**Kick-off: four-pole motorised automatic transfer switch, 40 A**

Panel builders serving clinics, shops and farms with standby generators need one unit that moves a load between mains and generator by itself. Today they wire up separate devices and carry the risk of joining both supplies.

**Duty**
- Two supplies, 400/230 V, 50 Hz, three phases and switched neutral; 40 A continuous, 2.5 kA short-time, 6 kV impulse, to EN 60947-6-1.
- Always passes through off. The two supplies can never meet, and the unit holds its position without power.
- Transfer from one supply to the other within 5 s of the command.
- A welded contact must never let it show off or accept a padlock.
- 6,000 cycles without regreasing, indoors in a closed panel.

**People**
- Works by hand with both supplies dead. Someone will force the handle: allow 4.5 N m.
- Lockable at off by more than one person, with 5 mm shackles.
- Front IP20. Voltage limits and delays are set on the front.

**Fit**
- At most 325 mm wide, 140 mm high and 165 mm deep from the panel plate, over everything but the installer's cables, with no padlock fitted. At most 2.6 kg.
- 35 x 7.5 rail to EN 60715, or M4 screws.
- Cables 2.5 to 25 mm² with ferrules. On the load side the installer links like poles with an 8 x 2 mm bar or a second conductor. 4 mm hexagon key, 3.5 N m.
- Generator-start contact and emergency-off input.

**Business**
- 20,000 a year, works cost at most €120.
- We have a toolroom, machining, presses, moulding, welding and final assembly. Regular suppliers cover castings, forgings, extrusions, sintered and headed parts, rubber, springs, heat treatment, plating, circuit boards and cable sets.

**Design reasoning**

Sizes are in mm. Forces marked "estimate" still need a test.

## What it must withstand and refuse

**1. Four cases set the design.**
- 40 A continuous sets the copper section.
- 2.5 kA tries to blow each contact open, with about 11 N a bridge (estimate).
- 4.5 N m on the handle must not beat the interlock or the padlock.
- With no supply, the contacts must stay where they are.

The last case rules out two contactors, since they drop out when their coils lose power. The position has to be held mechanically.

## Two switches, one shaft between them

**2. Side by side.** Each pole needs two terminals and a contact between them, so a switch with its barriers is 101 high. Two stacked would take 203 against 140 allowed. One behind the other, at 73 each plus a 33 base, makes 179 against 165. Side by side, each switch is 98 wide. A 92.6 centre bay for drive and controls brings the body to 292.

**3. One set of parts for both sides.** Switch I uses the same housings as switch II, turned half round the main shaft. This halves the moulds for the switches and serves the cost target.

**4. Pole pitch 23.** A cage for 25 mm² is 14 wide, which leaves 9 to the next. The 6 kV impulse asks for 5.5. The neutral stands 26 from its neighbour, in its own housing.

## Breaking the current

**5. Double-break bridges.** A single break needs a flexible braid and the whole gap in one place. A sprung bridge opens 4 at each end, 8 a pole, with no braid. The copper is 8 x 2, so 40/16 = 2.5 A/mm². Beside the contact's locating hole it is 14 mm², or 2.9 A/mm².

**6. Contact force.** The spring rate is 3.5 N/mm. Compressed by 4 it gives 14 N at first touch, and about 18 N after 1.1 of wipe. Both exceed 11 N.

**7. Arc chutes.** Three notched steel plates at each break split the arc. The gas rises behind them and leaves through a 3 slit above the cable port.

## A slow motor and fast contacts

**8. Gear motor.** A solenoid acting at the selector's 25 radius would have to pull 1.3/0.025 = 52 N over 39 of arc, in each direction. The 5 s allowance permits a small worm motor instead. At 30 rpm through 18:70 it turns the shaft at 46°/s, so 180° takes 3.9 s. Its 0.5 N m becomes 1.9 N m, about 1.8 after losses. The worm also holds the shaft.

**9. Snap mechanism.** Driven directly, the contacts would part at the shaft's pace and draw out the arc. Instead, a cam on each switch charges two springs. On opening it passes dead centre after 39°, and only after 44° does its horn break the toggle. The contacts keep their force until the springs can throw them.

**10. Toggle lock.** An 8 crank and an 11 link move the contact carrier up to 5.4. They stop 2° past centre, so the contact load holds the switch closed without power.

## Never both, never a false off

**11. Selector cam.** One finger closes one switch at a time while the rim blocks the other lever. Both levers are blocked at off, so the exclusion does not rely on software.

**12. Interlock bolts.** Each switch's lever lifts a bolt only when it is truly at off. Otherwise the bolt stops the shaft about 20° short. The bolt meets the stop lug 16 from the axis, so at 4.5 N m the lug takes 4500/16 = 281 N. Over its full 2.8 height, on a 4 x 6 root, that is about 49 MPa.

**13. Padlock.** A flap in the handle pushes a 4 steel pin into a hole that it meets only at off. The pin takes 4500/9.5 = 474 N, or 38 MPa in shear. Three holes accept 5 mm shackles. The same pin pushes a bolt whose microswitch opens the motor's permit circuit.

**14. Hand operation.** A slide withdraws the clutch and opens the motor's permit circuit.

## Terminals, base and controls

**15. Cages.** Each is sawn from aluminium 6061 and tapped M8 x 1. At 3.5 N m the screw presses with roughly 2.2 kN, which puts 36 MPa in the two 2.5 x 12 side walls. Steel cages would add about 185 g over sixteen. The 8 cable port has a slot behind it for the 8 x 2 bar.

**16. Base depth 33.** The motor reaches 25 behind the deck's front face. The rail recess takes 4 and its floor 2, which leaves 2 clear. Fixed hooks hold the rail's upper lip and two sprung latches the lower. Four holes take M4 screws.

**17. Power from either side.** Each supply has its own isolated 24 V module, joined only through diodes on the low-voltage side. Four dials set limits and delays. A four-pole plug carries generator start and emergency off.

## How 20,000 a year are made

- **Moulded, glass-filled flame-retardant polyamide:** base, pole housings, chutes, carriers, bearing bridge. It insulates and stands near arcs.
- **Moulded polycarbonate:** front, side covers, keys. **Acetal:** slide latch, lock bolt, rail latches, shaft sleeves and clutch wheel.
- **Stamped:** copper contacts, arc plates, frames, cranks, drive plate.
- **Sintered steel:** selector cam, snap cams, pinion. Milling these profiles would take machine time on every piece, and €120 leaves little room for that.
- **Headed:** terminal screws, lever pins, knee pins, push rod.
- **Die-cast zinc:** levers, cast round their shaft and pin, which saves two joints.
- **Shape rules:** walls have draft. Shut-off edges lean 3° where they can, and the rail hooks and latch guides have an opening in front for the mould steel instead of a slide.
- **Bought:** gear motor, supply modules, microswitches, key and dial switches, ball plunger, bushes, pillars, pins, clips, screws, signal terminal, wire and plugs.

## Order of assembly

1. Braze the contact tips. Load contacts, cages, chutes and sensing wires on the back plates.
2. Join the pole and neutral carriers in the open, add the bridges, then close the housings round them.
3. Build and fit each snap mechanism.
4. Build motor, shaft, clutch and cams on the drive plate, and screw it to the deck.
5. Mount both switches with the shaft at off. Add the bearing bridge with its interlock bolts, then the rod, lock bolt and slide.
6. Snap on the side covers and the finished front, and tighten the handle's set screw.
7. Plug in the power board, close the tub and test interlock, function and insulation.

## Check against the brief

- **Width, height, depth:** met. Width is 292 of 325 allowed. Height is about 125 of 140, over the handle's swing, which reaches 62.7 above and below the shaft. Depth is 143 from the unit's back and 147 of 165 from the plate on a rail, with the lock flap shut; swung out for a padlock, the flap reaches about 165.
- **Mass:** estimated at 2.0 to 2.3 kg; to be weighed.
- **6 kV impulse:** missed with the present sensing plugs (see the end); to be type-tested with others.
- **40 A in a closed panel, 2.5 kA, breaking capacity:** to be type-tested to EN 60947-6-1. The carrier bends, so the outer poles get only about 0.8 wipe and 17 N (estimate).
- **Through off, never both:** met by the selector cam while the contacts are sound; with a welded pole it rests on the interlock bolts, below.
- **Holds without power:** met by toggle and worm.
- **Transfer in 5 s:** 3.9 s by calculation at the motor's rated speed; stronger main springs will slow it, so the time must be worked out again with them, and measured.
- **Welded contact:** the bolt stops the shaft short of off; to be tested with a blocked pole.
- **6,000 cycles without regreasing:** missed with the present main springs; to be tested with stronger ones, as are all the springs. The closing snap has 1.3 times the torque it needs at friction 0.1 and only 1.0 at 0.2 (estimates). Quite dry, it would not close fully, and a half-closed contact can overheat at 40 A. Before release the main springs must be made strong enough to close it at 0.2 with torque to spare, and the 6,000 cycles must show that the grease keeps friction below that; their force has to be worked out, and with it the torque of motor and handle, since opening at 0.2 already takes all of the motor's 1.8 N m.
- **Hand operation:** provided. The slide's last 0.6 has little force to spare, and the clutch dogs may clear by only 0.1 to 0.2; both need trials.
- **4.5 N m:** to be proof-tested. Stop lug and lock pin hold by calculation: 49 MPa where sintered steel yields at roughly 200, and 38 MPa where the pin's mild steel yields in shear at roughly 140. The interlock bolts, their moulded guide, the bridge's end stops, the clutch wheel, collar, handle and shaft are not yet proved. Forced with the slide at motor, the handle also works against the worm, with 4.5 x 18/70 = 1.16 N m on a gear motor rated at 0.5. Its maker must confirm that it stands this, or the clutch must be made to slip first.
- **Padlocks:** three holes for 5 mm shackles. With the flap out, the inner one clears the handle by only about 0.2, so three padlocks together are to be tried.
- **IP20:** to be tested. The cable port and its bar slot are 8.6 wide, too narrow for a 12 mm finger, but the test finger's tapered tip must be tried, since the cage lies 4.5 behind.
- **Rail, M4, key:** met. The recess is 35.5 for the 35 rail, the fixing holes are about 4.5 at their narrowest, and the 4 key, 4.6 over its corners, passes a 5 hole. **Cables, link bar:** a 25 mm² ferrule is about 7.7 before crimping, in an 8 port; with the bar it fills 9.7 of the 10 over the contact. Crimps vary, so both must be tried. **Second conductor:** missed beside 25 mm², since port and slot are only 10 high together. Either they must grow, or the buyer must agree to the bar alone there, which is still to be asked. **Terminal torque:** to be tested.
- **Settings and signals:** provided; the control software has yet to run on hardware.
- **€120:** not costed; parts and labour must be added up before release. Shared left and right parts, sintered cams, cast-in levers and a single motor serve it.

Other trade-offs: the side covers hold by small ramped barbs, and the sensing wires by moulded slots. Neither pull-off force is measured. The sensing plugs are rated at 250 V and rely on doubled pin spacing at 400 V, so the type test must include them. Between live phases that is not enough: plugs rated for 400 V and 6 kV impulse must take their place before release, and may cost more and need more room on the power board. Which plugs, and how they fit between that board and the deck's ribs, has to be worked out. Neither this change nor the stronger main springs are in the model yet: it still has the present springs and the 250 V plugs.

design.py (build123d, millimetres) builds the pieces and their assembly, and ends with product, the parts list, where each made piece names the folder of its shop programs. Its other words: bodies: what moves as one, the first standing still; joins: how the copies of a body hold; joints: a tree, each at 0 in the pose drawn; stops: copies that meet at the end of a range; couples: gears, screws, belts and cables; followers: pushed along until they touch; springs: their two ends; order: each copy with the way it comes from, and how far; show: about six seconds of the product at work; stands: false if it is held, hung or bolted down; mounted: what a wall, door or bench holds; pushed: stays until it is moved on; yearly: how many are made in a year; spec: the ratings, loads, sizes and flows of such a product; turn: leaves its place by turning; drives: what moves each axis; tools: tool points with their payload; harnesses: wires and cables with their ends, holds and runs, cut to length. Part 1 of 6:

FILE: design.py
import math

from build123d import *


# Four-pole motorized automatic transfer switch, 40 A, 400 V, positions I - 0 - II, drawn at 0.
# Pieces are drawn lying on their backs: X across, Y up the wall, Z forward from the base's deck.
# Switch II is drawn; the housings of switch I are the same pieces turned half round the main shaft.

DRAFT = 0.5
CORE_DRAFT = 1  # inside a deep moulding
SHUT_DRAFT = 3  # edges of an opening along which core and cavity shut on each other
WALL = 2
BLEND, ROOT = 0.8, 0.5  # radii of a moulding's inside corners, and at the foot of its ribs and bosses
SHEET = 1.5  # steel of the snap mechanisms
M2, M3 = 2, 3
PILOT = 2.3  # hole for a 2.9 thread-forming screw
SMALL_PILOT = 1.75  # hole for a 2.2 thread-forming screw
CLEAR, HEAD_ROOM = 3.4, 6.4  # holes that clear the shank and the head of 2.9 and M3 screws
PAN_HEAD_D, SCREW_BOSS_D, SMALL_BOSS_D = 5.5, 6.4, 5
TIGHT, METAL_TIGHT, LOADED_TIGHT = 0.04, 0.02, 0.09  # interference of press fits: usual, in metal, and in plastics under load
GRINDING_STOCK = 0.1
LEAD_IN = 0.4  # chamfer of a pin or peg that is pressed in
BARB_PLAY = 0.15  # between a square barb and the ledge that it snaps behind

# Base
BASE_W = 292
BASE_DEPTH = 33
TUB_H = 100
DECK_H = 102.4
DECK_DEPTH = 9
DECK_LIP = 4.5  # end walls that stand proud of the deck
BASE_CORNER, TUB_FLARE = 1, 1.5
DECK_RIB_XS, DECK_RIB_YS, RIB_T, DECK_RIB_TOP = (53.5, 82, 104), (-24.5, 6.5), 1.6, 0.5 - DECK_DEPTH
HATCH_W, HATCH_TOP, HATCH_R = 71.2, 40, 8  # opening in the deck for the microswitches and their leads
OUTLET_W, OUTLET_L, OUTLET_DEPTH = 3, 6, 3  # of a sensing wire; the width is at the deck's rim
OUTLET_PLAY = 0.1  # a wire is laid into its outlet through a slit, which a tongue of the tub then fills
SCREEN_START, SCREEN_END, SCREEN_FOOT = 17, TUB_H / 2 - WALL - 0.5, -19.5  # two walls part the sensing wires from the control leads
RELEASE_X, RELEASE_W = -9, 2  # notch in the deck's edge, from the middle of a pole block
TUB_RIB_X, TUB_RIB_W = 40, 8
FIXING_D, FIXING_X, FIXING_Y = 4.5, 28.5, 45.5  # for M4, a diagonal pair behind each switch
FIXING_TUBE_D = 8.2
RAMP_W, RAMP_L, RAMP_DEPTH = 7, 16, 1.2  # in the wall at each fixing
TUB_SCREW_Y, TUB_SCREW_SEAT, WELL_H, WELL_WALL, WELL_SOCKET = 44.5, -12, 7, 1.5, 1
WELL_PLAY, FAR_WELL_PLAY = 0.1, 0.5  # the two middle wells locate the deck, and the others leave room for shrinkage
GATE_ROOM = 0.6  # over what is left of a gate
NEUTRAL_GATE, END_PLATE_GATE = (1.4, 6), (1.2, 3)  # depth and width
TIE_T, TIE_L = 0.6 * WALL, 4  # rib from a screw's boss to the deck's wall
TUB_SCREWS = [(side * x, up * TUB_SCREW_Y) for side in (-1, 1) for up, xs in ((1, (22, 82, 134)), (-1, (66, 134))) for x in xs]
RAIL_W, RAIL_DEPTH = 35.5, 4  # DIN foot for the 35 x 7.5 hat rail, EN 60715
RAIL_REACH, RAIL_SLOT, RAIL_CORNER = 1.6, 1.3, 0.3
RAIL_RELIEF, RAIL_RELIEF_DEPTH = 1.2, 2.5  # at the recess's lower edge, so that the foot hooks on a rail only 7.1 deep
RAIL_HOOKS, RAIL_HOOK_W = (-120, -44, 44, 120), 16
LATCH_W, LATCH_L, LATCH_T, LATCH_WING, LATCH_REACH = 12, 37, 3.6, 2, 2
LATCH_WING_L, LATCH_FLOOR, LATCH_PLAY, LATCH_EYE_Y, LATCH_EYE = 30, 0.9, 0.2, -34.4, (7, 1.8)
LATCH_CORES = [((-3.6, 3.6), -8.2, 1.7, 12.6), ((0,), -27.7, 8.8, 8)]  # xs, y, width and length of the pockets in its back
LATCH_PIN_D, LATCH_PIN_L, LATCH_PIN_Y, LATCH_PIN_Z, LATCH_TRAVEL = 4, 6, -20, 1, 2.5
LATCH_SPRING_Z, LATCH_TIP_T = (LATCH_FLOOR + LATCH_T) / 2, RAIL_DEPTH - RAIL_SLOT - LATCH_PLAY
CHANNEL_W, LIP_L, LIP_T, LIP_YS = LATCH_W + 2 * LATCH_WING + 0.5, 6, 1.8, (-23, -43)  # guide of a latch
AXIS_HEIGHT = 55  # main shaft above the latches' tabs

# Pole blocks
POLE_PITCH = 23
BLOCK_X, BLOCK_W = 82, 71
NEUTRAL_W = 27
NEUTRAL_X = (BLOCK_W + NEUTRAL_W) / 2
POLE_XS = (-POLE_PITCH, 0, POLE_PITCH)
BLOCK_H, BLOCK_DEPTH = 81, 45
BARRIER_H, BARRIER_DEPTH, BARRIER_T, BARRIER_GAP = 101.4, 39.5, 1.8, 2
CORNER_STEP, CORNER_Y = 2, 38  # rebates at two opposite corners
WAIST_H, WAIST_DEPTH = 41, 32.5
WAIST_GROOVE_Y, WAIST_GROOVE_L = 12.8, 13.6
TERMINAL_Y = 30
KEY_HOLE, RING_OUT, RING_IN, RING_DEPTH = 5, 10, 7.8, 1.2
GROOVE_X, GROOVE_W, GROOVE_DEPTH = 7.7, 1.4, 2.3
GROOVE_FOOT, GROOVE_TOP, GROOVE_SHORT_TOP, CROSS_GROOVE_W = 22.7, 38.6, 36, 1
END_GROOVE_X, EDGE_GROOVE_X, NEUTRAL_GROOVE_X = 33.1, 34.6, 10.7
TONGUE_H, TONGUE_T = 8, 1.1  # locates the neutral pole on the three-pole block
FACE_WALL = 3.6
WAIST_CEILING, TOWER_CEILING = WAIST_DEPTH - WALL, BLOCK_DEPTH - FACE_WALL
MOUTH_W, MOUTH_TOP, MOUTH_R = 12, 24.5, 2
GUARD_T, GUARD_TOP = 2.4, 21.5  # a guard shuts each mouth but for the gas slit above it, and grips the sensing wire
LAP_W, LAP_T, LAP_TOP, LAP_PLAY = 17, 1.7, 12, 0.2  # a guard laps behind both sides of its mouth, to keep the cage 6.3 and more from a fixing screw
PORT_D, PORT_Z, PORT_LEAD = 8, 13.8, 0.3  # takes 25 mm2 in its ferrule, and stops the test finger of IEC 60529
BAR_SLOT_W, BAR_SLOT_H, BAR_SLOT_Z, PORT_NECK_W = 8.6, 2.6, 9.1, 5.6  # behind the port, for an 8 x 2 bar or a second conductor that links the load sides
CHAMBER_W, NEUTRAL_CHAMBER_W, CHAMBER_H, CHAMBER_R = 19.2, 21, 77, 3
BACK_RIM, BACK_R = 1.6, 4  # wall beside the back plate, and its corners
PILOT_START, PILOT_END, NEUTRAL_PILOT_END = 13, 24, 29  # stepped holes of the pole blocks' screws
NEUTRAL_SCREW_X, NEUTRAL_EAR_H, NEUTRAL_EAR_NOTCH = 10, 8, 8.3
NEUTRAL_GATE_AT = ((NEUTRAL_GATE[0] - NEUTRAL_W) / 2, 15)  # on the back of the wall toward the three-pole block
SLOT_W = 8.7  # guide of the carrier
FIN_X, FIN_T, FIN_TOP, FIN_PLAY, FIN_SLOT_TOP = 8.45, 1.5, 13.8, 0.4, 19.6  # a fin on each side of a partition reaches into the carrier
SKIRT_T, SKIRT_FOOT, DAM_TOP = 1.2, 5.7, 6  # toward the neutral pole, a skirt of the carrier dips between two dams
HOOD_W, HOOD_H, HOOD_T, HOOD_Z, CURTAIN_W, CURTAIN_FOOT = 18.2, 19.2, 1.4, 26, 13.8, 19.5  # shut the arcs off from the toggle's windows
CRADLE_Y, CRADLE_W, CRADLE_H, SILL_L, SILL_CORE = 4.6, 17.8, 4, 4.3, (8.3, 1.5)  # seats of a cage, from its middle, and the sill of its cable mouth
CAGE_RIB_Y, CAGE_RIB_T, CAGE_RIB_FOOT = 3.9, 2.2, 7  # four ribs of the housing take a screw's 3.5 N m off its cage, 350 N each

# Current path
CAGE_W, CAGE_H, CAGE_L, CAGE_Z, CAGE_PLAY = 14, 24, 12, 2.5, 0.2
CAGE_WALL, CAGE_FLOOR, CAGE_ROOF, CAGE_R = 2.5, 3.5, 8.5, 0.5  # the roof carries the thread
TAP_X, TAP_Z, TAP_D, TAP_PITCH = 5, 20.3, 1.6, 0.35  # M1.6 in a cage's outer face, for the tag of a sensing wire
TAP_DEPTH, TAP_DRILL_D, TAP_DRILL_DEPTH = 3.3, TAP_D - TAP_PITCH, 4  # the hole ends short of the terminal screw's thread
SCREW_D, SCREW_PITCH, SCREW_L, SCREW_TOP, SCREW_KEY, SCREW_KEY_DEPTH = 8, 1, 24, 42.3, 4, 5
SCREW_CHAMFER, SCREW_GUIDE_D, SCREW_GUIDE_BORE, SCREW_STOP = 0.6, 11.2, 8.6, 42.5
COPPER_T, COPPER_W = 2, 8
CONTACT_Z = CAGE_Z + CAGE_FLOOR
SHUT_SCREW_TOP = CONTACT_Z + COPPER_T + SCREW_L
CONTACT_W, CONTACT_START, CONTACT_PEG_Y = 10, 6, 17
TIP_D, TIP_T, TIP_CHAMFER, TIP_Y = 6, 1, 0.25, 9.5
CONTACT_GAP = 4  # at each of a pole's two breaks
BRIDGE_L, BRIDGE_EAR_L, BRIDGE_LIFT = 26, 3, 5  # lifted so far, a bridge passes through its window
BRIDGE_Z = CONTACT_Z + COPPER_T + 2 * TIP_T + CONTACT_GAP
CHUTE_W, CHUTE_START, CHUTE_END, CHUTE_BACK_T = 18.4, 10, 22.7, 1.5
ARC_PLATE_W, ARC_PLATE_T, ARC_PLATE_END, ARC_PLATE_ZS = 16, 1, 19.4, (9.5, 12.2, 14.9)
ARC_SLOT_LEAD = 0.08  # play at the mouth of the tapered slots that the plates wedge in
ARC_POST_W, ARC_POST_TOP, CHUTE_STOP_TOP = 3, 16.5, 5  # on the back plate, before and behind a chute
ARC_NOTCH_W, ARC_NOTCH_L, VENT_W, VENT_H = 11.2, 6.5, 12, 3.5
CARRIER_T, CARRIER_FOOT, CARRIER_TOP, CARRIER_END_PLAY = 8, 11.6, 27.6, 0.4
SPINE_T, SPINE_TOP, SPINE_INSET, SPINE_GAP = 4, 29.6, 1, 20.4  # stiffens a carrier, on either side of the toggle
CARRIER_REST_W, CARRIER_REST_TOP = 2, WAIST_CEILING - 0.2  # a rest at each end keeps the open carrier level
CARRIER_POCKET_Z, CARRIER_POCKET, POLE_END_POCKET, NEUTRAL_END_POCKET = 23.4, (9.2, 3.6), 1.9, 3.2
SPIGOT_D, SPIGOT_L, SOCKET_L, SPIGOT_ZS = 3.6, 5, 5.5, (14.9, 24.3)
SPIGOT_POCKET_X, SPIGOT_POCKET = 4.6, (5.4, 3)  # behind each spigot
CATCH_Z, CATCH_T, CATCH_ROOT, CATCH_REACH, CATCH_BARB = 19.1, 1.2, 6.5, 3.4, 0.5  # arm that clips the neutral carrier on
PIP_D, SMALL_PIP_D, LARGE_PIP_D, PIP_H = 4, 3.2, 6.5, 0.8  # locate the ends of springs
SPRING_WELL_TOP = 10  # two ribs between the fins guide the opening spring

# Coil springs: outside diameter, wire, active coils, free length, fitted length
CONTACT_SPRING = (7, 0.8, 5, 13, 9)  # 14 N at first touch, 18 N closed; the peak of 2.5 kA lifts a bridge with 11 N
MAIN_SPRING = (10.2, 1.1, 6.5, 23.4, 16.2)  # 22 to 36 N; greased, they give 1.3 times the torque that the contacts ask at first touch
OPENING_SPRING = (4.2, 0.4, 14, 19.2, 14)  # 1.8 to 3.6 N; keeps the carrier open through the toggle's lost motion
CLUTCH_SPRING = (15, 0.9, 9, 35, 29.1)  # 1.6 to 2.4 N
ROD_SPRING = (5.6, 0.35, 4, 8.5, 6.5)  # 0.5 to 1.4 N
BOLT_SPRING = (4.6, 0.4, 8, 15, 10)
INTERLOCK_SPRING = (3, 0.25, 10, 16.5, 8.5)  # 0.8 to 1.5 N
LATCH_SPRING = (2.5, 0.35, 22, 17, 14)

# Clips, DIN 6799: diameter and width of the groove, outside diameter, thickness, mouth
SHAFT_CLIP, SNAP_CLIP, KNEE_CLIP = (6, 0.75, 12, 0.7, 5.26), (3.2, 0.65, 7, 0.6, 2.7), (1.9, 0.55, 4.5, 0.5, 1.61)

# Snap mechanism; angles count about the snap shaft, from straight back toward the top
SNAP_X = POLE_PITCH / 2  # over a partition, in the middle of the contact load
SNAP_Z = 45
SQUARE = 4
SQUARE_R, SQUARE_PLAY = 0.6, 0.1  # corners of the shaft, and its room in the cam
SNAP_TURN, DEAD_CENTRE = 100, 61  # opening, the cam passes dead centre 5 degrees before its horn meets the toggle
CAM_T, CAM_HUB_R, CAM_PEAK_R, CAM_TIP_R, HORN_R, HORN_W, HORN_ROOT_R = 9, 5, 10, 1, 8.8, 2.6, 0.8
CAM_FLANKS = [(6.3, -21), (20, 52)]  # radius of the flank toward off and toward on, and the angle at which it leaves the tip
CAM_ROLLER_D, CAM_ROLLER_L, CAM_ROLLER_BORE, AXLE_D, AXLE_L = 6, 9.4, 2.1, 2, 16
AXLE_SEAT_GAP, AXLE_SEAT_W, AXLE_SEAT_FOOT = CAM_ROLLER_L + 0.4, 5.6, 7.2
MAIN_SPRING_Y, MAIN_SPRING_Z, FOLLOWER_BEAM_Z = 12.3, 8, 12
FOLLOWER_BEAM_T, FOLLOWER_RIB_TOP, SHOE_T, SHOE_TOP, SPRING_CUP, CUP_RELIEF = 2.5, 17.5, 1.8, 20.4, MAIN_SPRING[0] + 3, 1.6
FRAME_INSIDE, FRAME_H, FRAME_SPAN = 16.4, 35.2, 40
FRAME_TOP = MAIN_SPRING_Z + MAIN_SPRING[4] + SHEET
FRAME_SCREW_X, FRAME_SCREW_Y, FRAME_SCREW_D, FRAME_PILOT_D = 15.5, 13, 3.2, 4
FRAME_SCREWS = [(side * FRAME_SCREW_X, up * FRAME_SCREW_Y) for side in (-1, 1) for up in (-1, 1)]
BRACKET_X, BRACKET_END, BRACKET_R = -31.5, -18.5, 7.5  # bearing beside the lever, from the middle of the pole block
BRACKET_SCREWS = [(-POLE_PITCH, up * FRAME_SCREW_Y) for up in (-1, 1)]
FRAME_TONGUE_W, FRAME_TONGUE_LIFT, FRAME_RELIEF = 16, 0.2, 3.8
SLEEVE_D, SLEEVE_L, SLEEVE_FLANGE_D, SLEEVE_PLAY = 8, 5.1, 10.4, 0.05
PIN_D, PIN_SEAT = 3, 2.98  # an m6 dowel and the reamed hole that grips it
WRIST_PIN_L = 16
KNEE_PIN_L, KNEE_HEAD_D, KNEE_HEAD_T, KNEE_POINT_D, KNEE_POINT_L = 23, 4.6, 1, 1.8, 1.6  # slips in by hand, and a clip keeps it
KNEE_GRIP = FRAME_INSIDE + 2 * SHEET + 0.3
CRANK_R, LINK_L, CRANK_OFF, CRANK_ON, CRANK_PLAY = 8, 11, 54, -2, 0.5
CRANK_X, LINK_X, LINK_EYE, CRANK_EYE = 5.45, 7.15, PIN_D + 0.1, PIN_D + 0.05
CRANK_ENDS, LINK_ENDS, LEVER_ENDS = (6.4, 3.4), (3.5, 3.2), (5.5, 4.6)  # radii of an arm's hub and of its far end
ROLLER_D, ROLLER_L = 7.8, 6  # takes the toggle's side thrust off the carrier
EAR_T, EAR_R, EAR_GAP, EYE_D, EYE_SLOT = 3, 3.6, ROLLER_L + 0.4, 3.35, 0.6  # the carrier's ears on the wrist pin
TOGGLE_WINDOW, SEAT_FOOT = (6, 19.9), 22.3  # in the pole housing
LEVER_R, LEVER_OFF, LEVER_X, LEVER_T, LEVER_L = 14, 70, 29, 4, 19.3  # the hub's end takes the cam's thrust to the bracket
LEVER_PIN_D, LEVER_BALL_X, LEVER_SEAT_L, LEVER_GROOVE = 5, 22, 6, (4.2, 1.6)  # the lever is cast into the groove
TAPPET_REACH, TAPPET_ANGLE, TAPPET_R = 16.5, 24, 2  # a toe on each side of the lever; at off the front one lifts the interlock bolt
SNAP_SHAFT_L, SNAP_POINT_D, SNAP_POINT_ANGLE = 83, 2, 20  # the point finds the sleeves and the cam, and lines them up
ANCHOR_D, ANCHOR_Z = 2, 3  # cross hole that the lever's zinc fills
SNAP_GROOVE_Z = BLOCK_X + SNAP_X - LEVER_X + FRAME_INSIDE / 2 + SHEET + WALL + 2 * SLEEVE_PLAY

# Side covers
NOSE_H, NOSE_DEPTH, NOSE_EDGE = 44, 73, 0.3
COVER_START, COVER_END = -35.6, 32.7
COVER_HOOK_X, HOOK_W, HOOK_T, BARB = 27, 6, 1.6, 0.6
COVER_CATCH_Z, COVER_CATCH_L, COVER_CATCH_H, COVER_CATCH_DEPTH, COVER_BARB_L = 37, 12, 3.2, 0.6, 3  # blind grooves in the towers' walls
COVER_INSIDE_Y, COVER_BARB_Y, COVER_BARB_RAMP = WAIST_H / 2 - 0.2, WAIST_H / 2 - 0.6, 0.35
COVER_NOTCH_W, COVER_NOTCH_TOP = SLEEVE_FLANGE_D + 1.4, SNAP_Z + SLEEVE_FLANGE_D / 2 + 0.5  # over the lever's hub and its sleeve
KEEPER_X, KEEPER_Z = 12.7, SNAP_Z + 3.2  # rib that keeps the frame's inner sleeve in place
CLIP_HOLE_Y, CLIP_HOLES = 12, [(35, 2.6, 4.6, WALL), (42, 1.2, 5.4, 0.6), (55, 2, 4.4, 1)]  # z, width, height and depth
END_PLATE_GATE_Y = 7.5  # at its foot, over the pole housing's end wall
PEG_HOLE_Y, PEG_HOLE_D, PEG_HOLE_DEPTH = 5.7, 1.4, 0.6

# Drive
PLATE_W, PLATE_H, PLATE_T = 87, 95, 2
PLATE_SCREW_X, PLATE_SCREW_Y = 39, 42
PLATE_SCREWS = [(side * PLATE_SCREW_X, y) for y in (0, PLATE_SCREW_Y) for side in (-1, 1)]
PILLARS = [(x, y) for x in (-38.5, 38.5) for y in (-11.5, 11.5)]
MODULE, PINION_TEETH, WHEEL_TEETH, BACKLASH = 1, 18, 70, 0.1
MOTOR_ANGLE = -45
PINION_Z, PINION_T, PINION_HUB_D, PINION_PLAY = 5, 11.5, 12, 0.04  # slips on as far as the end of the flat
WHEEL_Z, WHEEL_T, WHEEL_CUP_D, WHEEL_SLEEVE_Z = 8.5, 8, 27, 10.5
WHEEL_WEB, WHEEL_WALL, WHEEL_SLEEVE_D, WHEEL_BORE, WHEEL_CORE_D = 3, 2.5, 12.4, 8.1, 7.6  # the bore is cored, and reamed to take out the central gate
DOG_D, DOG_HOLE_D, DOG_R, DOG_L, DOG_LEAD, CLUTCH_STROKE = 4.2, 5.2, 10.8, 2, 0.5, 2.6
SHAFT_D, SHAFT_START, SHAFT_END, SHAFT_SQUARE, SHAFT_FLAT = 8, -13, 100, 6, 7
SHAFT_PLAY, SHAFT_CHAMFER, SHAFT_SQUARE_L, SHAFT_FLAT_L = 0.04, 0.5, 12, 8.5
CLIP_Z, WASHER_T = 4.1, 1.6
CLIP_GROOVE_D, CLIP_GROOVE_W, _, CLIP_T, _ = SHAFT_CLIP
SELECTOR_Z, SELECTOR_T, SELECTOR_WEB, SELECTOR_R, SELECTOR_FLOOR_R = 29.5, 12, 3, 23, 18.8
SELECTOR_FACE = SELECTOR_Z + SELECTOR_T
SELECTOR_HUB_D, SELECTOR_RECESS_D, SELECTOR_ROOT_R = 14, 31.6, 0.6
CROSS_PIN_Z, CROSS_PIN_D, CROSS_PIN_L = 46, 3, 12
SHOULDER_ANGLE, SHOULDER_R = 28, 2
FINGER_R, FINGER_W, FINGER_HEAD_W, FINGER_RAMP = 25, 8.6, 17.8, 8
DETENT_R, DETENT_DEPTH, DETENT_MOUTH_D, DETENT_FLOOR_D = 16, 1, 4.3, 1
STOP_LUG_R, STOP_LUG_W, STOP_LUG_L, STOP_LUG_H = 18.5, 4, 6, 2.8
STOP_R, STOP_W, STOP_L = 18, 4.8, 15
INDEX_R, INDEX_FACE, INDEX_T, INDEX_WALL, INDEX_HUB_Z = 7.8, -1, 5.5, 1.5, -10
LOBE_R, LOBE_ANGLE, LOBE_FLANK = 11.5, 70, 27  # the middle switch is pressed within 79 degrees of 0, an outer one from 11 degrees toward its side; at a position the others stand free
SET_SLOT_W, SET_RANGE = 2.2, 1.8  # a roller switch slides in two slots, and is clamped where it trips 0.5 short of its cam's crest
NUT_STRIP_L, NUT_STRIP_W, NUT_STRIP_T, NUT_STRIP_PILOT, NUT_STRIP_DRILL_D = 14.5, 8, 2, 2, 1.6
CLIP_ZS = (CLIP_Z, INDEX_HUB_Z - CLIP_GROOVE_W)
BEARER_Z, BEARER_W, BEARER_H, BEARER_T, BEARER_RIB_H = 52, 85, 39, 3, 5
LEAD_WAY_X, LEAD_WAY_Y = 36, 15.5  # two corners of the bridge are notched for the key lead
SWITCH_BOSS_Z = 46.4  # behind the bridge
BEARER_FACE, DETENT_BOSS_TOP = BEARER_Z + BEARER_T, BEARER_Z + WALL
ROD_AT, ROD_D, ROD_HEAD_R, ROD_PLAY = (-22.5, -15.5), 4, 3.5, 0.3
ROD_GUIDE_L, ROD_HEAD_T, ROD_NOSE_R, ROD_NOSE_L, ROD_CHAMFER = 26, 1.4, 1.5, 3.6, 0.5
ROD_HEAD_Z = BEARER_FACE + ROD_SPRING[4]
ROD_L = ROD_HEAD_Z - WHEEL_Z - WHEEL_T - ROD_PLAY
THROW = 90
OPENING_AT = 32  # so far short of 0, the springs throw a switch open

# Interlock: a bolt for each switch stands in the way of the selector's stop lug, 20 degrees short of 0, until its lever is right at off.
# A welded pole, outer or inner, holds the lever 8 degrees or more short of off.
INTERLOCK_Y, INTERLOCK_T, INTERLOCK_PLAY, INTERLOCK_LIFT = 16, 2, 0.2, 4  # the play is at the mouths of the guide, and halves toward its waist
INTERLOCK_X, INTERLOCK_TOOTH_W, INTERLOCK_STEM_W, INTERLOCK_ARM_H = 0.8, 3.1, 7, 3
INTERLOCK_END, INTERLOCK_TOP, INTERLOCK_SPRING_X, INTERLOCK_ROOM = LEVER_X + LEVER_T - 1, 67, 24.7, 1
INTERLOCK_GUIDE_FOOT, INTERLOCK_GUIDE_TOP, INTERLOCK_GUIDE_L, INTERLOCK_GUIDE_W = 46, 64, 21, 6.4

# Centre housing and controls
CENTRE_W, CENTRE_H, PANEL_Z, PANEL_WALL = 92.6, 101.2, 57.5, 2.5
CENTRE_NOSE_H, PANEL_BACK = NOSE_H + 1.3, PANEL_Z - PANEL_WALL
CENTRE_HOOK_YS, CENTRE_HOOK_L, CENTRE_HOOK_REACH, CENTRE_SLIT_W, CENTRE_CATCH_W = (-10, 30), 11, 5, 3, 2.6
LEVER_SLOT_W, LEVER_SLOT_TOP = 14, SNAP_Z + SLEEVE_D / 2 + 0.4
FILM_W, FILM_H, FILM_Y, FILM_T = 87, 25.4, 35.6, 0.5
PIT_XS, PIT_Z, PIT_D, PIT_FLOOR = (-23, 2.5, 28), 61, 1.4, NOSE_H / 2 - 1
KEY_XS, KEY_Y, KEY_SIZE = (-28.5, -15, -1.5, 28.5), -41, 11.4
KEY_R, KEY_PROUD = 1.2, 0.4
KEY_WALL, KEY_STEM_D, KEY_PLAY, KEY_STOP = 1.4, 2.2, 0.25, 1  # a switch closes after 0.15 to 0.45, and it and the stem may be 0.25 off
BRIM_W, BRIM_T = 0.8, 1  # keeps a key, a dial or a light pipe behind the panel
DIAL_XS, DIAL_Y, DIAL_D = (-32.7, -23, 23, 32.7), 36.2, 2.8
DIAL_BRIM_Z, DIAL_BLADE_L, DIAL_SLOT, DIAL_SLOT_DEPTH = PANEL_BACK - BRIM_T - 0.3, 1.5, (0.6, 2), 0.7
TICKS, TICK_R, TICK_L, TICK_W, TICK_DEPTH = 8, 3, 1.2, 0.15, 0.3
LAMPS, LAMP_W, LAMP_H = [(x, y) for x in (-7.3, 7.3) for y in (26.7, 35.1, 43.5)], 4.8, 2.4
LED_ROOM_W, LED_ROOM_H, PIPE_PLAY = 2.4, 1.5, 0.2  # a light pipe stands astride its LED, so that it can't be pushed in
BOSS_D, BOSS_Z, COLLAR_TOP = 30.7, 86, 91
COLLAR_PEGS, COLLAR_PEG_D, STAKE_D, STAKE_H = [(-9, 0), (0, 9), (0, -9)], 4, 6, 1.5
HANDLE_BACK = BOSS_Z + WALL + 0.2
BAYONET_R, BAYONET_Z, BAYONET_ANGLE, BAYONET_PLAY = 11.6, 89.5, 35, 0.2  # a lip of the collar in the handle's neck; the handle comes off at I only, never padlocked
SLIDE_START, SLIDE_END, SLIDE_W, SLIDE_TOP, SLIDE_TRAVEL = -26.5, -12.5, 10, 75.5, 8
NAIL_NICK_L, NAIL_NICK_DEPTH = 2.8, 0.8
SLIDE_SHUTTER_TOP, SLIDE_SHUTTER_T, SLIDE_RIDGE = 78.8, 1.8, (3.2, 4.6, 6)  # the last: where the thumb ridge tops, falls and ends
SLIDE_WINDOW_W, SLIDE_WINDOW_TOP = SLIDE_W + 0.4, SLIDE_SHUTTER_TOP + 0.3
SLIDE_FLANGE_Z, SLIDE_FLANGE_H, SLIDE_REST_X, SLIDE_REST_L = NOSE_DEPTH - 2 * WALL - 0.1, 38.4, -20, 14  # the flange rides on a rest of the bridge
WEDGE_W, WEDGE_ANGLE, WEDGE_BACK_ANGLE, WEDGE_CREST = 3, 27, 35, 0.4  # past the crest, the push rod presses the slide on its stop at manual
RUNNER_END, RUNNER_Y, RUNNER_W, RUNNER_PLAY = 11.5, -10.4, 2.3, 0.2
FORK_XS, FORK_L, FORK_H = (-26, 9.5), 3, 3  # guide the runner
SIDE_CAM_X, SIDE_CAM_L, SIDE_CAM_LIFT, SIDE_CAM_RAMP = -14.1, 2, 2.7, 5  # presses the microswitch while the slide is at motor
LOCK_X, LOCK_D, LOCK_HOLE, LOCK_STROKE = 9.5, 3, 3.3, 3.65
LOCK_PIN_D, LOCK_PIN_HOLE, LOCK_PIN_L = 4, 4.3, 16
LOCK_EYE_D, LOCK_EYE_L, LOCK_SEAT_D = 8, 1.8, 10.2  # the collar's eye for the lock pin, and its seat in the boss
BOLT_GUIDE_Z, BOLT_GUIDE_L, BOLT_GUIDE_W = 68, 5.2, 6.6
BOLT_TIP_Z, BOLT_POINT_L, BOLT_CHAMFER, BOLT_COLLAR_D, BOLT_COLLAR_T = BEARER_FACE + 4, 1.8, 0.9, 4.6, 1.5
BOLT_COLLAR_Z = BOLT_GUIDE_Z + BOLT_SPRING[4]

# Handle
HANDLE_Z, HANDLE_TOP, HANDLE_REACH = 93, 109.4, 51
HUB_D, GRIP_W, GRIP_TOP_W, NECK_D, CROWN = 28.4, 23.4, 18.6, 26.2, 1.6
POINTER_W = 1.8  # engraved line that the collar's ticks are read against
GRIP_CEILING, GRIP_RIB_XS = HANDLE_TOP - 3.2, (29, 42)
SET_SCREW_Z, SET_SCREW_L, SET_SCREW_HOLE, SET_SCREW_CHAMFER = 96, 8, 3.2, 0.36  # sunk out of a finger's reach
DIMPLE_D, DIMPLE_HOLE_D, DIMPLE_DEPTH = 4, 2, 1.5  # countersunk seat of the set screw in the shaft
SET_SCREW_TIP = (DIMPLE_D - M3 - SHAFT_SQUARE) / 2 + SET_SCREW_CHAMFER
NUT_AF, NUT_T, NUT_Y = 5.5, 2.4, -9.6
NUT_CAGE_Y, NUT_CAGE_L, HUB_RIB_T = -8, 10, 1.8
NUT_SLOT_Y, NUT_SLOT_W, NUT_SLOT_L, NUT_SLOT_TOP, NUT_CORE_Y, NUT_CORE_L = -7.6, NUT_AF + 0.4, 4.15, 99.3, -6.6, 2.8
HUB_CORE_L, HUB_CORE_W = 8, 15.9  # the hub's hollow runs on into the grip
LOCK_GUIDE_X, LOCK_GUIDE_L, LOCK_GUIDE_W, LOCK_GUIDE_TOP = 11.2, 11, 8.4, HANDLE_BACK + LOCK_PIN_L - LOCK_STROKE
TOE_X, TOE_RISE, TOE_R, TOE_STEP_X, TOE_HOOD_L = 8.2, 1.7, 1.5, 12.7, 15
FLAP_START, FLAP_END, FLAP_W, FLAP_TOP, FLAP_FOOT = 5.6, 49.8, 7.4, 110, 97
FLAP_PIVOT, FLAP_PIN_D, FLAP_TURN = (14, 104), 2.5, 35
THUMB_END, THUMB_GROOVES, THUMB_PITCH, THUMB_GROOVE_D = 28.5, 6, 2.7, 1.6
FLAP_WEB, FLAP_RIM, FLAP_PIN_L, FLAP_RELIEF = 2.4, 1.8, 16, 1  # the tail is cut back to swing clear of its pocket
SHACKLE_D, SHACKLES = 5.4, [(27.6, 104.6), (33.2, 101.2), (39.8, 101.2)]  # x and z; a 5 mm shackle in any of them keeps the lock pin in

# Boards
BOARD_T, BOARD_HOLE = 1.6, 2.5
PANEL_BOARD_W, PANEL_BOARD_H, PANEL_BOARD_Y, PANEL_BOARD_FACE = 85, 24.4, 35.3, 48.5
PANEL_BOARD_SCREWS = [(-39.5, 43), (39.5, 43), (-15, 27), (15, 27)]
POWER_BOARD_W, POWER_BOARD_H, POWER_BOARD_Z = 280, 72, -23.5
POWER_BOARD_FACE, PANEL_BOARD_BACK = POWER_BOARD_Z + BOARD_T, PANEL_BOARD_FACE - BOARD_T
POWER_BOARD_SCREWS = [(side * x, y) for side in (-1, 1) for x, y in ((39, 24), (60, -30), (130, -30))]
POWER_BOARD_RESTS, REST_L = [(x, 0) for x in (-130, -80, 0, 50)] + [(132, 12)], 6
MOTOR_BAY_W, MOTOR_BAY_TOP = 100, -12
SIGNAL_X, SIGNAL_W, SIGNAL_L, SIGNAL_H, SIGNAL_POLES, SIGNAL_PITCH = -110, 22.3, 12, 8.5, 4, 5.08
SIGNAL_TAB_X, SIGNAL_TAB_W, SIGNAL_TAB_L, SIGNAL_NOTCH_W, SIGNAL_SILL = -98, 52, 11, SIGNAL_W + 2, POWER_BOARD_FACE - 0.2  # on the board and in the tub
SIGNAL_Y, SIGNAL_LATCH_ROOM = (SIGNAL_L - DECK_H) / 2 - 0.2, 1.7  # its mouth stands proud of the base, and a plug's latches pass over it
CONVERTERS = [(side * 79, -9) for side in (-1, 1)]  # a module on each supply
RELAY_AT, RELAY_ROOM, RELAY_TOP = (-76, -28.5), (23, 12), -6  # the deck's ribs clear the generator's relay

# Sockets, by the middle of their pins
SENSING_SOCKET, SENSING_PITCH = (107, 20.5), 7.92  # one at each end of the power board, with its mouth outward
POWER_SOCKET, PERMIT_SOCKET, INDEX_SOCKET, MOTOR_SOCKET = (-29, 20), (-28, 5), (19, 14), (-46, -6)  # in the middle of the power board
LOGIC_SOCKET, KEY_SOCKET = (-30, 27), (14, 38.5)  # behind the panel boards

# Nets of the sockets, from pin 1 on
LINES = ["L1", "L2", "L3", "N"]
SENSES = [f"SENSE_{supply}_{line}" for supply in ("I", "II") for line in LINES]
POSITIONS = ["SIDE_I", "MIDDLE", "SIDE_II"]
SIGNALS = [*SENSES, "RUN_I", "RUN_II", *POSITIONS, "EMERGENCY", "GENERATOR", "PERMIT"]
KEYS = ["KEY_I", "KEY_0", "KEY_II", "KEY_AUTO"]
HARNESS, KEY_LEAD = ["+3V3", "GND", *SIGNALS], [*KEYS, "+3V3", "GND"]
INDEX_LEAD = [net for position in POSITIONS for net in ("GND", position)]
PERMIT_LEAD, MOTOR_LEAD = ["GND", "PERMIT"], ["MOTOR_A", "MOTOR_B"]

# Wires and what holds them
WIRE_D, WIRE_LOOP = 1.7, [(0.15, 48, 17), (0.45, 57, 9.5), (0.7, 60.3, 3.5)]  # a sensing wire, and its loop: share of the way across to its outlet, y and z
WIRE_OUTLET_Z, WIRE_LOOP_L = -1.6, 55  # the loop's length counts from the guard to the fork
PAIR_D, SLEEVED_PAIR_D, KEY_LEAD_D, MOTOR_LEAD_D, SENSING_LEAD_D, HARNESS_D = 1.9, 2.5, 2.9, 2.8, 4.1, 4.6  # bundles
INDEX_LEAD_DS = (PAIR_D, 2.3, 2.9)  # of one, two and three pairs
WIRE_GRIP = 0.1  # a slot is so much narrower than the lead that is pressed into it
GRIP_SLOT_W = WIRE_D - WIRE_GRIP
TRAP_L, TRAP_WALL, TRAP_DEPTH = 2.4, 1.4, 3  # a moulded fork that grips a lead; the depth counts to the lead's middle
SENSING_TRAP_Y, SENSING_TRAP_Z = 39.5, -4  # behind each outlet; it sets the size of the loop outside
DECK_TRAP = (WALL / 2 - PLATE_SCREW_X + SLEEVED_PAIR_D / 2, 18.5, -8.5)  # beside a screen, for the permit lead
BRIDGE_TRAP = (0, INTERLOCK_Y - (INTERLOCK_GUIDE_W + PAIR_D) / 2, INTERLOCK_GUIDE_TOP - TRAP_DEPTH)  # keeps the padlock switch's wires off the main shaft
BRIDGE_SLOT = (-39, LEAD_WAY_Y + SLEEVED_PAIR_D / 2)  # grips the permit lead where it leaves the bearing bridge
LEAD_X, LEAD_CORNER, LEAD_CREST_Z = 41.8, (18.6, 58), 67.5  # the key lead lies between the nose's side wall and three ribs; y and z in the corners
DUCT_R, DUCT_ANGLE, DUCT_L, DUCT_W, DUCT_RELIEF = 42.6, 132, 23.2, 7.4, 0.7  # through the drive plate; it passes the harness's plug of 20 x 5
DUCT_WALL, DUCT_PLAY, DUCT_TOP = 1.5, 0.4, WHEEL_Z + WHEEL_T + 2.5  # it stands between the leads and the wheel's teeth
SADDLE_W, SADDLE_T, SADDLE_TOP, TUNNEL_W = 3, 1.6, -7, 4.2  # moulded bridge for a 2.5 cable tie
SENSING_SADDLES, MOTOR_SADDLE = [(61, 33.5, 0), (88.5, 23, -90)], (-48, -19, 90)  # x, y and heading of the lead
HARNESS_TIE = (-6, PLATE_SCREW_Y, 0)  # a tunnel through the rib above the hatch
TIE_BAR_W, TIE_SLOT = 3.2, (4, 2.2)  # two slots in the drive plate leave a bar for a cable tie
TIE_BARS = [(-27, 12, 60), (14, 24, 0), (29, 30, 90)]  # x, y and heading of the position switches' leads

# Catalogue sizes of the bought units
GEARBOX_L, GEARBOX_W, GEARBOX_H, GEARBOX_END = 46, 32, 25, 14.5  # the last from the shaft to the far end
GEARBOX_BOSS_D, GEARBOX_BOSS_H, GEARBOX_HOLES, GEARBOX_THREAD_L = 10, 0.8, (33, 18), 5
MOTOR_D, MOTOR_L, MOTOR_TAG_L, MOTOR_TAG_Y = 24.4, 31, 8, 8
MOTOR_SHAFT_D, MOTOR_SHAFT_L, MOTOR_FLAT, MOTOR_FLAT_L = 6, 14, 5.5, 11
MICRO_L, MICRO_H, MICRO_T, MICRO_FOOT, MICRO_PITCH, MICRO_HOLE = 19.8, 10.2, 6.4, 2.9, 9.5, 2.35  # microswitch; heights count from its holes
MICRO_PLUNGER_X, MICRO_PLUNGER_D, MICRO_FREE = -2.5, 2, 8.9
MICRO_HINGE, MICRO_HINGE_D, MICRO_LEVER_L, MICRO_LEVER_W, MICRO_LEVER_T = (-8.6, 7.6), 1.2, 16, 3.6, 0.3  # of the kind with a roller lever
MICRO_ROLLER_D, MICRO_ROLLER_RISE, MICRO_LEVER_SLOPE, MICRO_LEVER_TURN = 4.8, 3.4, 12.5, 10.5
MICRO_ROLLER_X, MICRO_PRESSED = 6.5, 14.3  # it trips with the roller's top at 14.8, and bottoms at 14
MICRO_TAG_XS, MICRO_TAG_W, MICRO_TAG_L, MICRO_TAG_T, MICRO_EYE = (-8, 0.8, 8), 3.2, 6.4, 0.5, 1.6
TACT_W, TACT_H, TACT_BODY_H, TACT_BUTTON_D, TACT_TRAVEL = 6, 5, 3.5, 3.5, 0.5
TACT_LEG_W, TACT_LEG_PITCH, TACT_SPAN, TACT_PEG_X, TACT_PEG_D = 0.7, 4.5, 9, 2.3, 0.8
CODED_W, CODED_H, CODED_ROTOR_D, CODED_SLOT = 7.2, 3.3, 4, (1, 2.4)
PLUNGER_D, PLUNGER_L, PLUNGER_BALL_D, PLUNGER_STROKE, PLUNGER_SLOT_W, PLUNGER_SLOT_DEPTH = 8, 16, 4.5, 1.5, 1.2, 1.5
BUSH_D, BUSH_L, BUSH_FLANGE_D, BUSH_FLANGE_T = 12, 8, 16, 2
CONVERTER_L, CONVERTER_W, CONVERTER_H = 45.7, 25.4, 21.5  # potted 10 W supply module
PILLAR_L, PILLAR_AF, PILLAR_THREAD_L = 50, 5.5, 8
WASHER_D, WASHER_BORE = 16, 8.4
PIN_GROOVE = 0.5

TAG_RING_D, TAG_HOLE, TAG_T, TAG_L, TAG_W, TAG_EYE = 4.2, 1.8, 0.3, 9, 2.2, 1.3  # solder tag; its length counts from the screw


def polar(radius, angle):
    return radius * math.cos(math.radians(angle)), radius * math.sin(math.radians(angle))


def drafted(depth):
    """How far a wall leans over this depth."""
    return depth * math.tan(math.radians(DRAFT))


def toggle_length(crank_angle):
    """From the snap shaft back to the carrier's wrist pin."""
    back, up = polar(CRANK_R, crank_angle)
    return back + math.sqrt(LINK_L**2 - up**2)


def cam_lift(centre, radius):
    """From the snap shaft forward to the roller's axle, while the roller lies on this flank."""
    return math.sqrt((radius + CAM_ROLLER_D / 2) ** 2 - centre.Y**2) - centre.X


CAM_TIP = Vector(polar(CAM_PEAK_R - CAM_TIP_R, 180 + DEAD_CENTRE))
CAM_ARCS = [(CAM_TIP + polar(radius - CAM_TIP_R, DEAD_CENTRE + angle), radius) for radius, angle in CAM_FLANKS]
AXLE_Z = cam_lift(*CAM_ARCS[0])
FOLLOWER_STROKE = CAM_PEAK_R + CAM_ROLLER_D / 2 - AXLE_Z
INTERLOCK_ARM_Z = SNAP_Z - polar(TAPPET_REACH, LEVER_OFF + TAPPET_ANGLE)[0] + TAPPET_R
INTERLOCK_SPRING_Z = INTERLOCK_ARM_Z + INTERLOCK_ARM_H
TAG_EYE_X, CAGE_TAP_Z = TAP_X - TAG_L + TAG_W / 2, TAP_Z - CAGE_Z - CAGE_H / 2
WRIST_Z = SNAP_Z - toggle_length(CRANK_OFF)
OPENING_SEAT_Z = WALL + OPENING_SPRING[4]
CARRIER_STROKE = toggle_length(0) - toggle_length(CRANK_OFF)
MOTOR_AT = polar(MODULE * (PINION_TEETH + WHEEL_TEETH) / 2, MOTOR_ANGLE)
GEARBOX_MIDDLE, MOTOR_END = GEARBOX_END - GEARBOX_L / 2, GEARBOX_END - GEARBOX_L - MOTOR_L
GEARBOX_THREADS = [(GEARBOX_MIDDLE + along * GEARBOX_HOLES[0] / 2, up * GEARBOX_HOLES[1] / 2) for along in (-1, 1) for up in (-1, 1)]
MOTOR_SCREWS = [(MOTOR_AT[0] + x, MOTOR_AT[1] + y) for x, y in GEARBOX_THREADS]
DOGS = [polar(DOG_R, 45 + 90 * k) for k in range(4)]
FIXINGS = [(side * BLOCK_X - up * FIXING_X, up * FIXING_Y) for side in (-1, 1) for up in (-1, 1)]
LIPS = [(side * BLOCK_X + way * (CHANNEL_W - LATCH_WING) / 2, y) for side in (-1, 1) for way in (-1, 1) for y in LIP_YS]
WIRE_XS = (BLOCK_X - BLOCK_W / 2 + 1, BLOCK_X - POLE_PITCH / 2, BLOCK_X + POLE_PITCH / 2, BLOCK_X + BLOCK_W / 2)
WIRE_PADS = [(SENSING_SOCKET[0], SENSING_SOCKET[1] + SENSING_PITCH * (1.5 - k)) for k in range(4)]
SADDLES = [MOTOR_SADDLE, *[(side * x, y, heading) for side in (-1, 1) for x, y, heading in SENSING_SADDLES]]

CUT = Mode.SUBTRACT
SIDES = (-1, 1)
MIDDLE = [(0, 0)]
UPRIGHT = (Align.CENTER, Align.CENTER, Align.MIN)


# Features. Each adds to, or cuts from, the part being built, and narrows by its draft from start to end.

def stand(outline, places, start, end, mode, draft, edge=0, blend=0, root=0):
    """An outline of the XY plane, extruded at each place from start to end, forward or backward.

    Edge rounds its far edges, blend its sides' edges with them, and root flares its foot.
    """
    with BuildPart(mode=Mode.PRIVATE) as feature:
        extrude(outline, amount=abs(end - start), taper=draft)
        if edge:
            fillet(feature.edges().group_by(Axis.Z)[-1], edge)
        if blend:
            fillet(feature.edges() - feature.edges().group_by(Axis.Z)[0], blend)
        if root:
            size = outline.bounding_box().size
            Box(size.X + 4 * root, size.Y + 4 * root, root, align=(Align.CENTER, Align.CENTER, Align.MAX))
            fillet(feature.faces().filter_by(Plane.XY).sort_by(Axis.Z)[1].inner_wires().edges(), root)
            split(bisect_by=Plane.XY)
    add([Location((x, y, start), (0 if end > start else 180, 0, 0)) * feature.part for x, y in places], mode=mode)


def pad(places, width, height, start, end, mode=Mode.ADD, draft=DRAFT, corner=0, **radii):
    """A rectangle at each place, extruded along Z."""
    with BuildSketch() as outline:
        if corner:
            RectangleRounded(width, height, corner)
        else:
            Rectangle(width, height)
    stand(outline.sketch, places, start, end, mode, draft, **radii)


def pocket(places, width, height, start, end, radius=BLEND, draft=DRAFT):
    """A moulded hollow, with round corners."""
    pad(places, width, height, start, end, CUT, draft, blend=radius)


def boss(places, diameter, start, end, mode=Mode.ADD, draft=DRAFT, **radii):
    """A circle at each place, extruded along Z."""
    with BuildSketch() as outline:
        Circle(diameter / 2)
    stand(outline.sketch, places, start, end, mode, draft, **radii)


def bore(places, diameter, start, end):
    boss(places, diameter, start, end, CUT, 0)


def window(places, width, height, start, end, corner=0):
    pad(places, width, height, start, end, CUT, 0, corner)


def tongue(places, width, thickness, start, end):
    """Fills a notch in a wall that runs along X; its edges lean as the notch's do."""
    with BuildPart(mode=Mode.PRIVATE) as feature:
        pad(MIDDLE, width, 2 * thickness, start, end, draft=SHUT_DRAFT)
        pad(MIDDLE, 2 * width, thickness, start, end, Mode.INTERSECT)
    add([Pos(x, y) * feature.part for x, y in places])


def gate_pocket(places, gate, face):
    """Takes what is left of the gate of a moulding that stands on this face."""
    pad(places, *[size + GATE_ROOM for size in gate], face, face - GATE_ROOM, CUT, corner=ROOT)


def rib_x(points, xs, width, mode=Mode.ADD):
    """An outline of (y, z) points, extruded along X and centred on each x."""
    with BuildSketch(*[Plane.YZ.offset(x - width / 2) for x in xs]) as outline:
        Polygon(*points, align=None)
    extrude(outline.sketch, amount=width, dir=(1, 0, 0), mode=mode)


def rib_y(points, ys, width, mode=Mode.ADD):
    """An outline of (x, z) points, extruded along Y and centred on each y."""
    with BuildSketch(*[Plane.XZ.offset(width / 2 - y) for y in ys]) as outline:
        Polygon(*points, align=None)
    extrude(outline.sketch, amount=width, dir=(0, 1, 0), mode=mode)


def cross_bore(places, diameter, start, end):
    """A hole along Y at each (x, z)."""
    with Locations(*[Location((x, (start + end) / 2, z), (90, 0, 0)) for x, z in places]):
        Cylinder(diameter / 2, abs(end - start), mode=CUT)


def cross_window(places, width, height, start, end, corner):
    """A rounded rectangle at each (x, z), cut along Y."""
    with BuildSketch(Plane.XZ.offset(-start)) as outline:
        with Locations(*places):
            RectangleRounded(width, height, corner)
    extrude(outline.sketch, amount=start - end, mode=CUT)


def groove(starts, diameter, width):
    """A groove round the Z axis, from each start forward."""
    with BuildSketch(*[Plane.XY.offset(z) for z in starts]) as rings:
        Circle(diameter)
        Circle(diameter / 2, mode=CUT)
    extrude(rings.sketch, amount=width, mode=CUT)


def wire_trap(places, diameter, foot, seat, along_x=False):
    """A fork that stands on the face at foot, and grips a lead with its middle at seat."""
    out, slot_w, order = math.copysign(1, seat - foot), diameter - WIRE_GRIP, -1 if along_x else 1
    pad(places, *(slot_w + 2 * TRAP_WALL, TRAP_L)[::order], foot, seat + out * TRAP_DEPTH, corner=ROOT)
    pad(places, *(slot_w, 2 * TRAP_L)[::order], seat + out * TRAP_DEPTH, seat - out * diameter / 2, CUT, edge=ROOT)


def headed(places):
    """Locations from x, y and a heading."""
    return [Location((x, y), heading) for x, y, heading in places]


def both_ends(xs, y):
    return [(x, up * y) for x in xs for up in (1, -1)]


def opposite(x, y):
    return [(x, y), (-x, -y)]


def sector(radius, start, end):
    """Corners of a polygon that covers the angles from start to end."""
    return [(0, 0), *[polar(2 * radius, start + (end - start) * k / 4) for k in range(5)]]


def gear_outline(teeth):
    """Involute spur gear, 20 degrees, with a tooth on +X."""
    pitch = MODULE * teeth / 2
    base, root, tip = polar(pitch, 20)[0], pitch - 1.25 * MODULE, pitch + MODULE

    def half_tooth(radius):
        rolled = [math.acos(min(1, base / r)) for r in (pitch, radius)]
        return math.degrees((math.pi * MODULE / 2 - BACKLASH) / (2 * pitch) + math.tan(rolled[0]) - rolled[0] - math.tan(rolled[1]) + rolled[1])

    flank = (max(base, root), pitch, tip)
    with BuildSketch() as outline:
        with BuildLine():
            for k in range(teeth):
                at = 360 * k / teeth
                for way in (-1, 1):
                    ThreePointArc(*[polar(r, at + way * half_tooth(r)) for r in flank])
                    if root < base:
                        Line(*[polar(r, at + way * half_tooth(r)) for r in (root, base)])
                ThreePointArc(*[polar(tip, at + way * half_tooth(tip)) for way in (-1, 0, 1)])
                Line(polar(root, at + half_tooth(root)), polar(root, at + 360 / teeth - half_tooth(root)))
        make_face()
    return outline.sketch


# Base

def signal_notch(mode):
    pad([(SIGNAL_X, -TUB_H / 2)], SIGNAL_NOTCH_W, 3 * WALL, -DECK_DEPTH, SIGNAL_SILL, mode, SHUT_DRAFT)


def wire_outlets(mode):
    pad([(side * x, DECK_H / 2) for side in SIDES for x in WIRE_XS], OUTLET_W, 2 * OUTLET_L + 1, -DECK_DEPTH, 0, mode, SHUT_DRAFT)


def duct_outline(margin=0, outward=0):
    """The bore of the leads' duct, which lies along the wheel's rim, with a margin all round."""
    with BuildSketch() as outline:
        with Locations(polar(DUCT_R + outward, DUCT_ANGLE)):
            SlotOverall(DUCT_L + 2 * margin, DUCT_W + 2 * margin, rotation=DUCT_ANGLE - 90)
    return outline.sketch


def duct_bore(mode):
    """Its rear mouth is rounded, where the leads turn out of it, and the ribs beside the mouth are relieved for the plugs."""
    with BuildPart(mode=Mode.PRIVATE) as passage:
        for margin, start, end, root in ((0, -WALL, DUCT_TOP, ROOT), (DUCT_RELIEF, SCREEN_FOOT, -WALL, 0)):
            with BuildSketch() as outline:
                SlotOverall(DUCT_L + 2 * margin, DUCT_W + 2 * margin)
            stand(outline.sketch, MIDDLE, start, end, Mode.ADD, DRAFT, root=root)
    add(Location(polar(DUCT_R, DUCT_ANGLE), DUCT_ANGLE - 90) * passage.part, mode=mode)


def tie_tunnels(mode):
    """Each is cored through the deck's face, under a switch or the drive plate."""
    for places, top in ((SADDLES, SADDLE_TOP), ([HARNESS_TIE], DECK_RIB_TOP)):
        with BuildPart(mode=Mode.PRIVATE) as tunnel:
            pad(MIDDLE, TUNNEL_W, SADDLE_W + RIB_T, 0, top + SADDLE_T, draft=SHUT_DRAFT)
        add([place * tunnel.part for place in headed(places)], mode=mode)
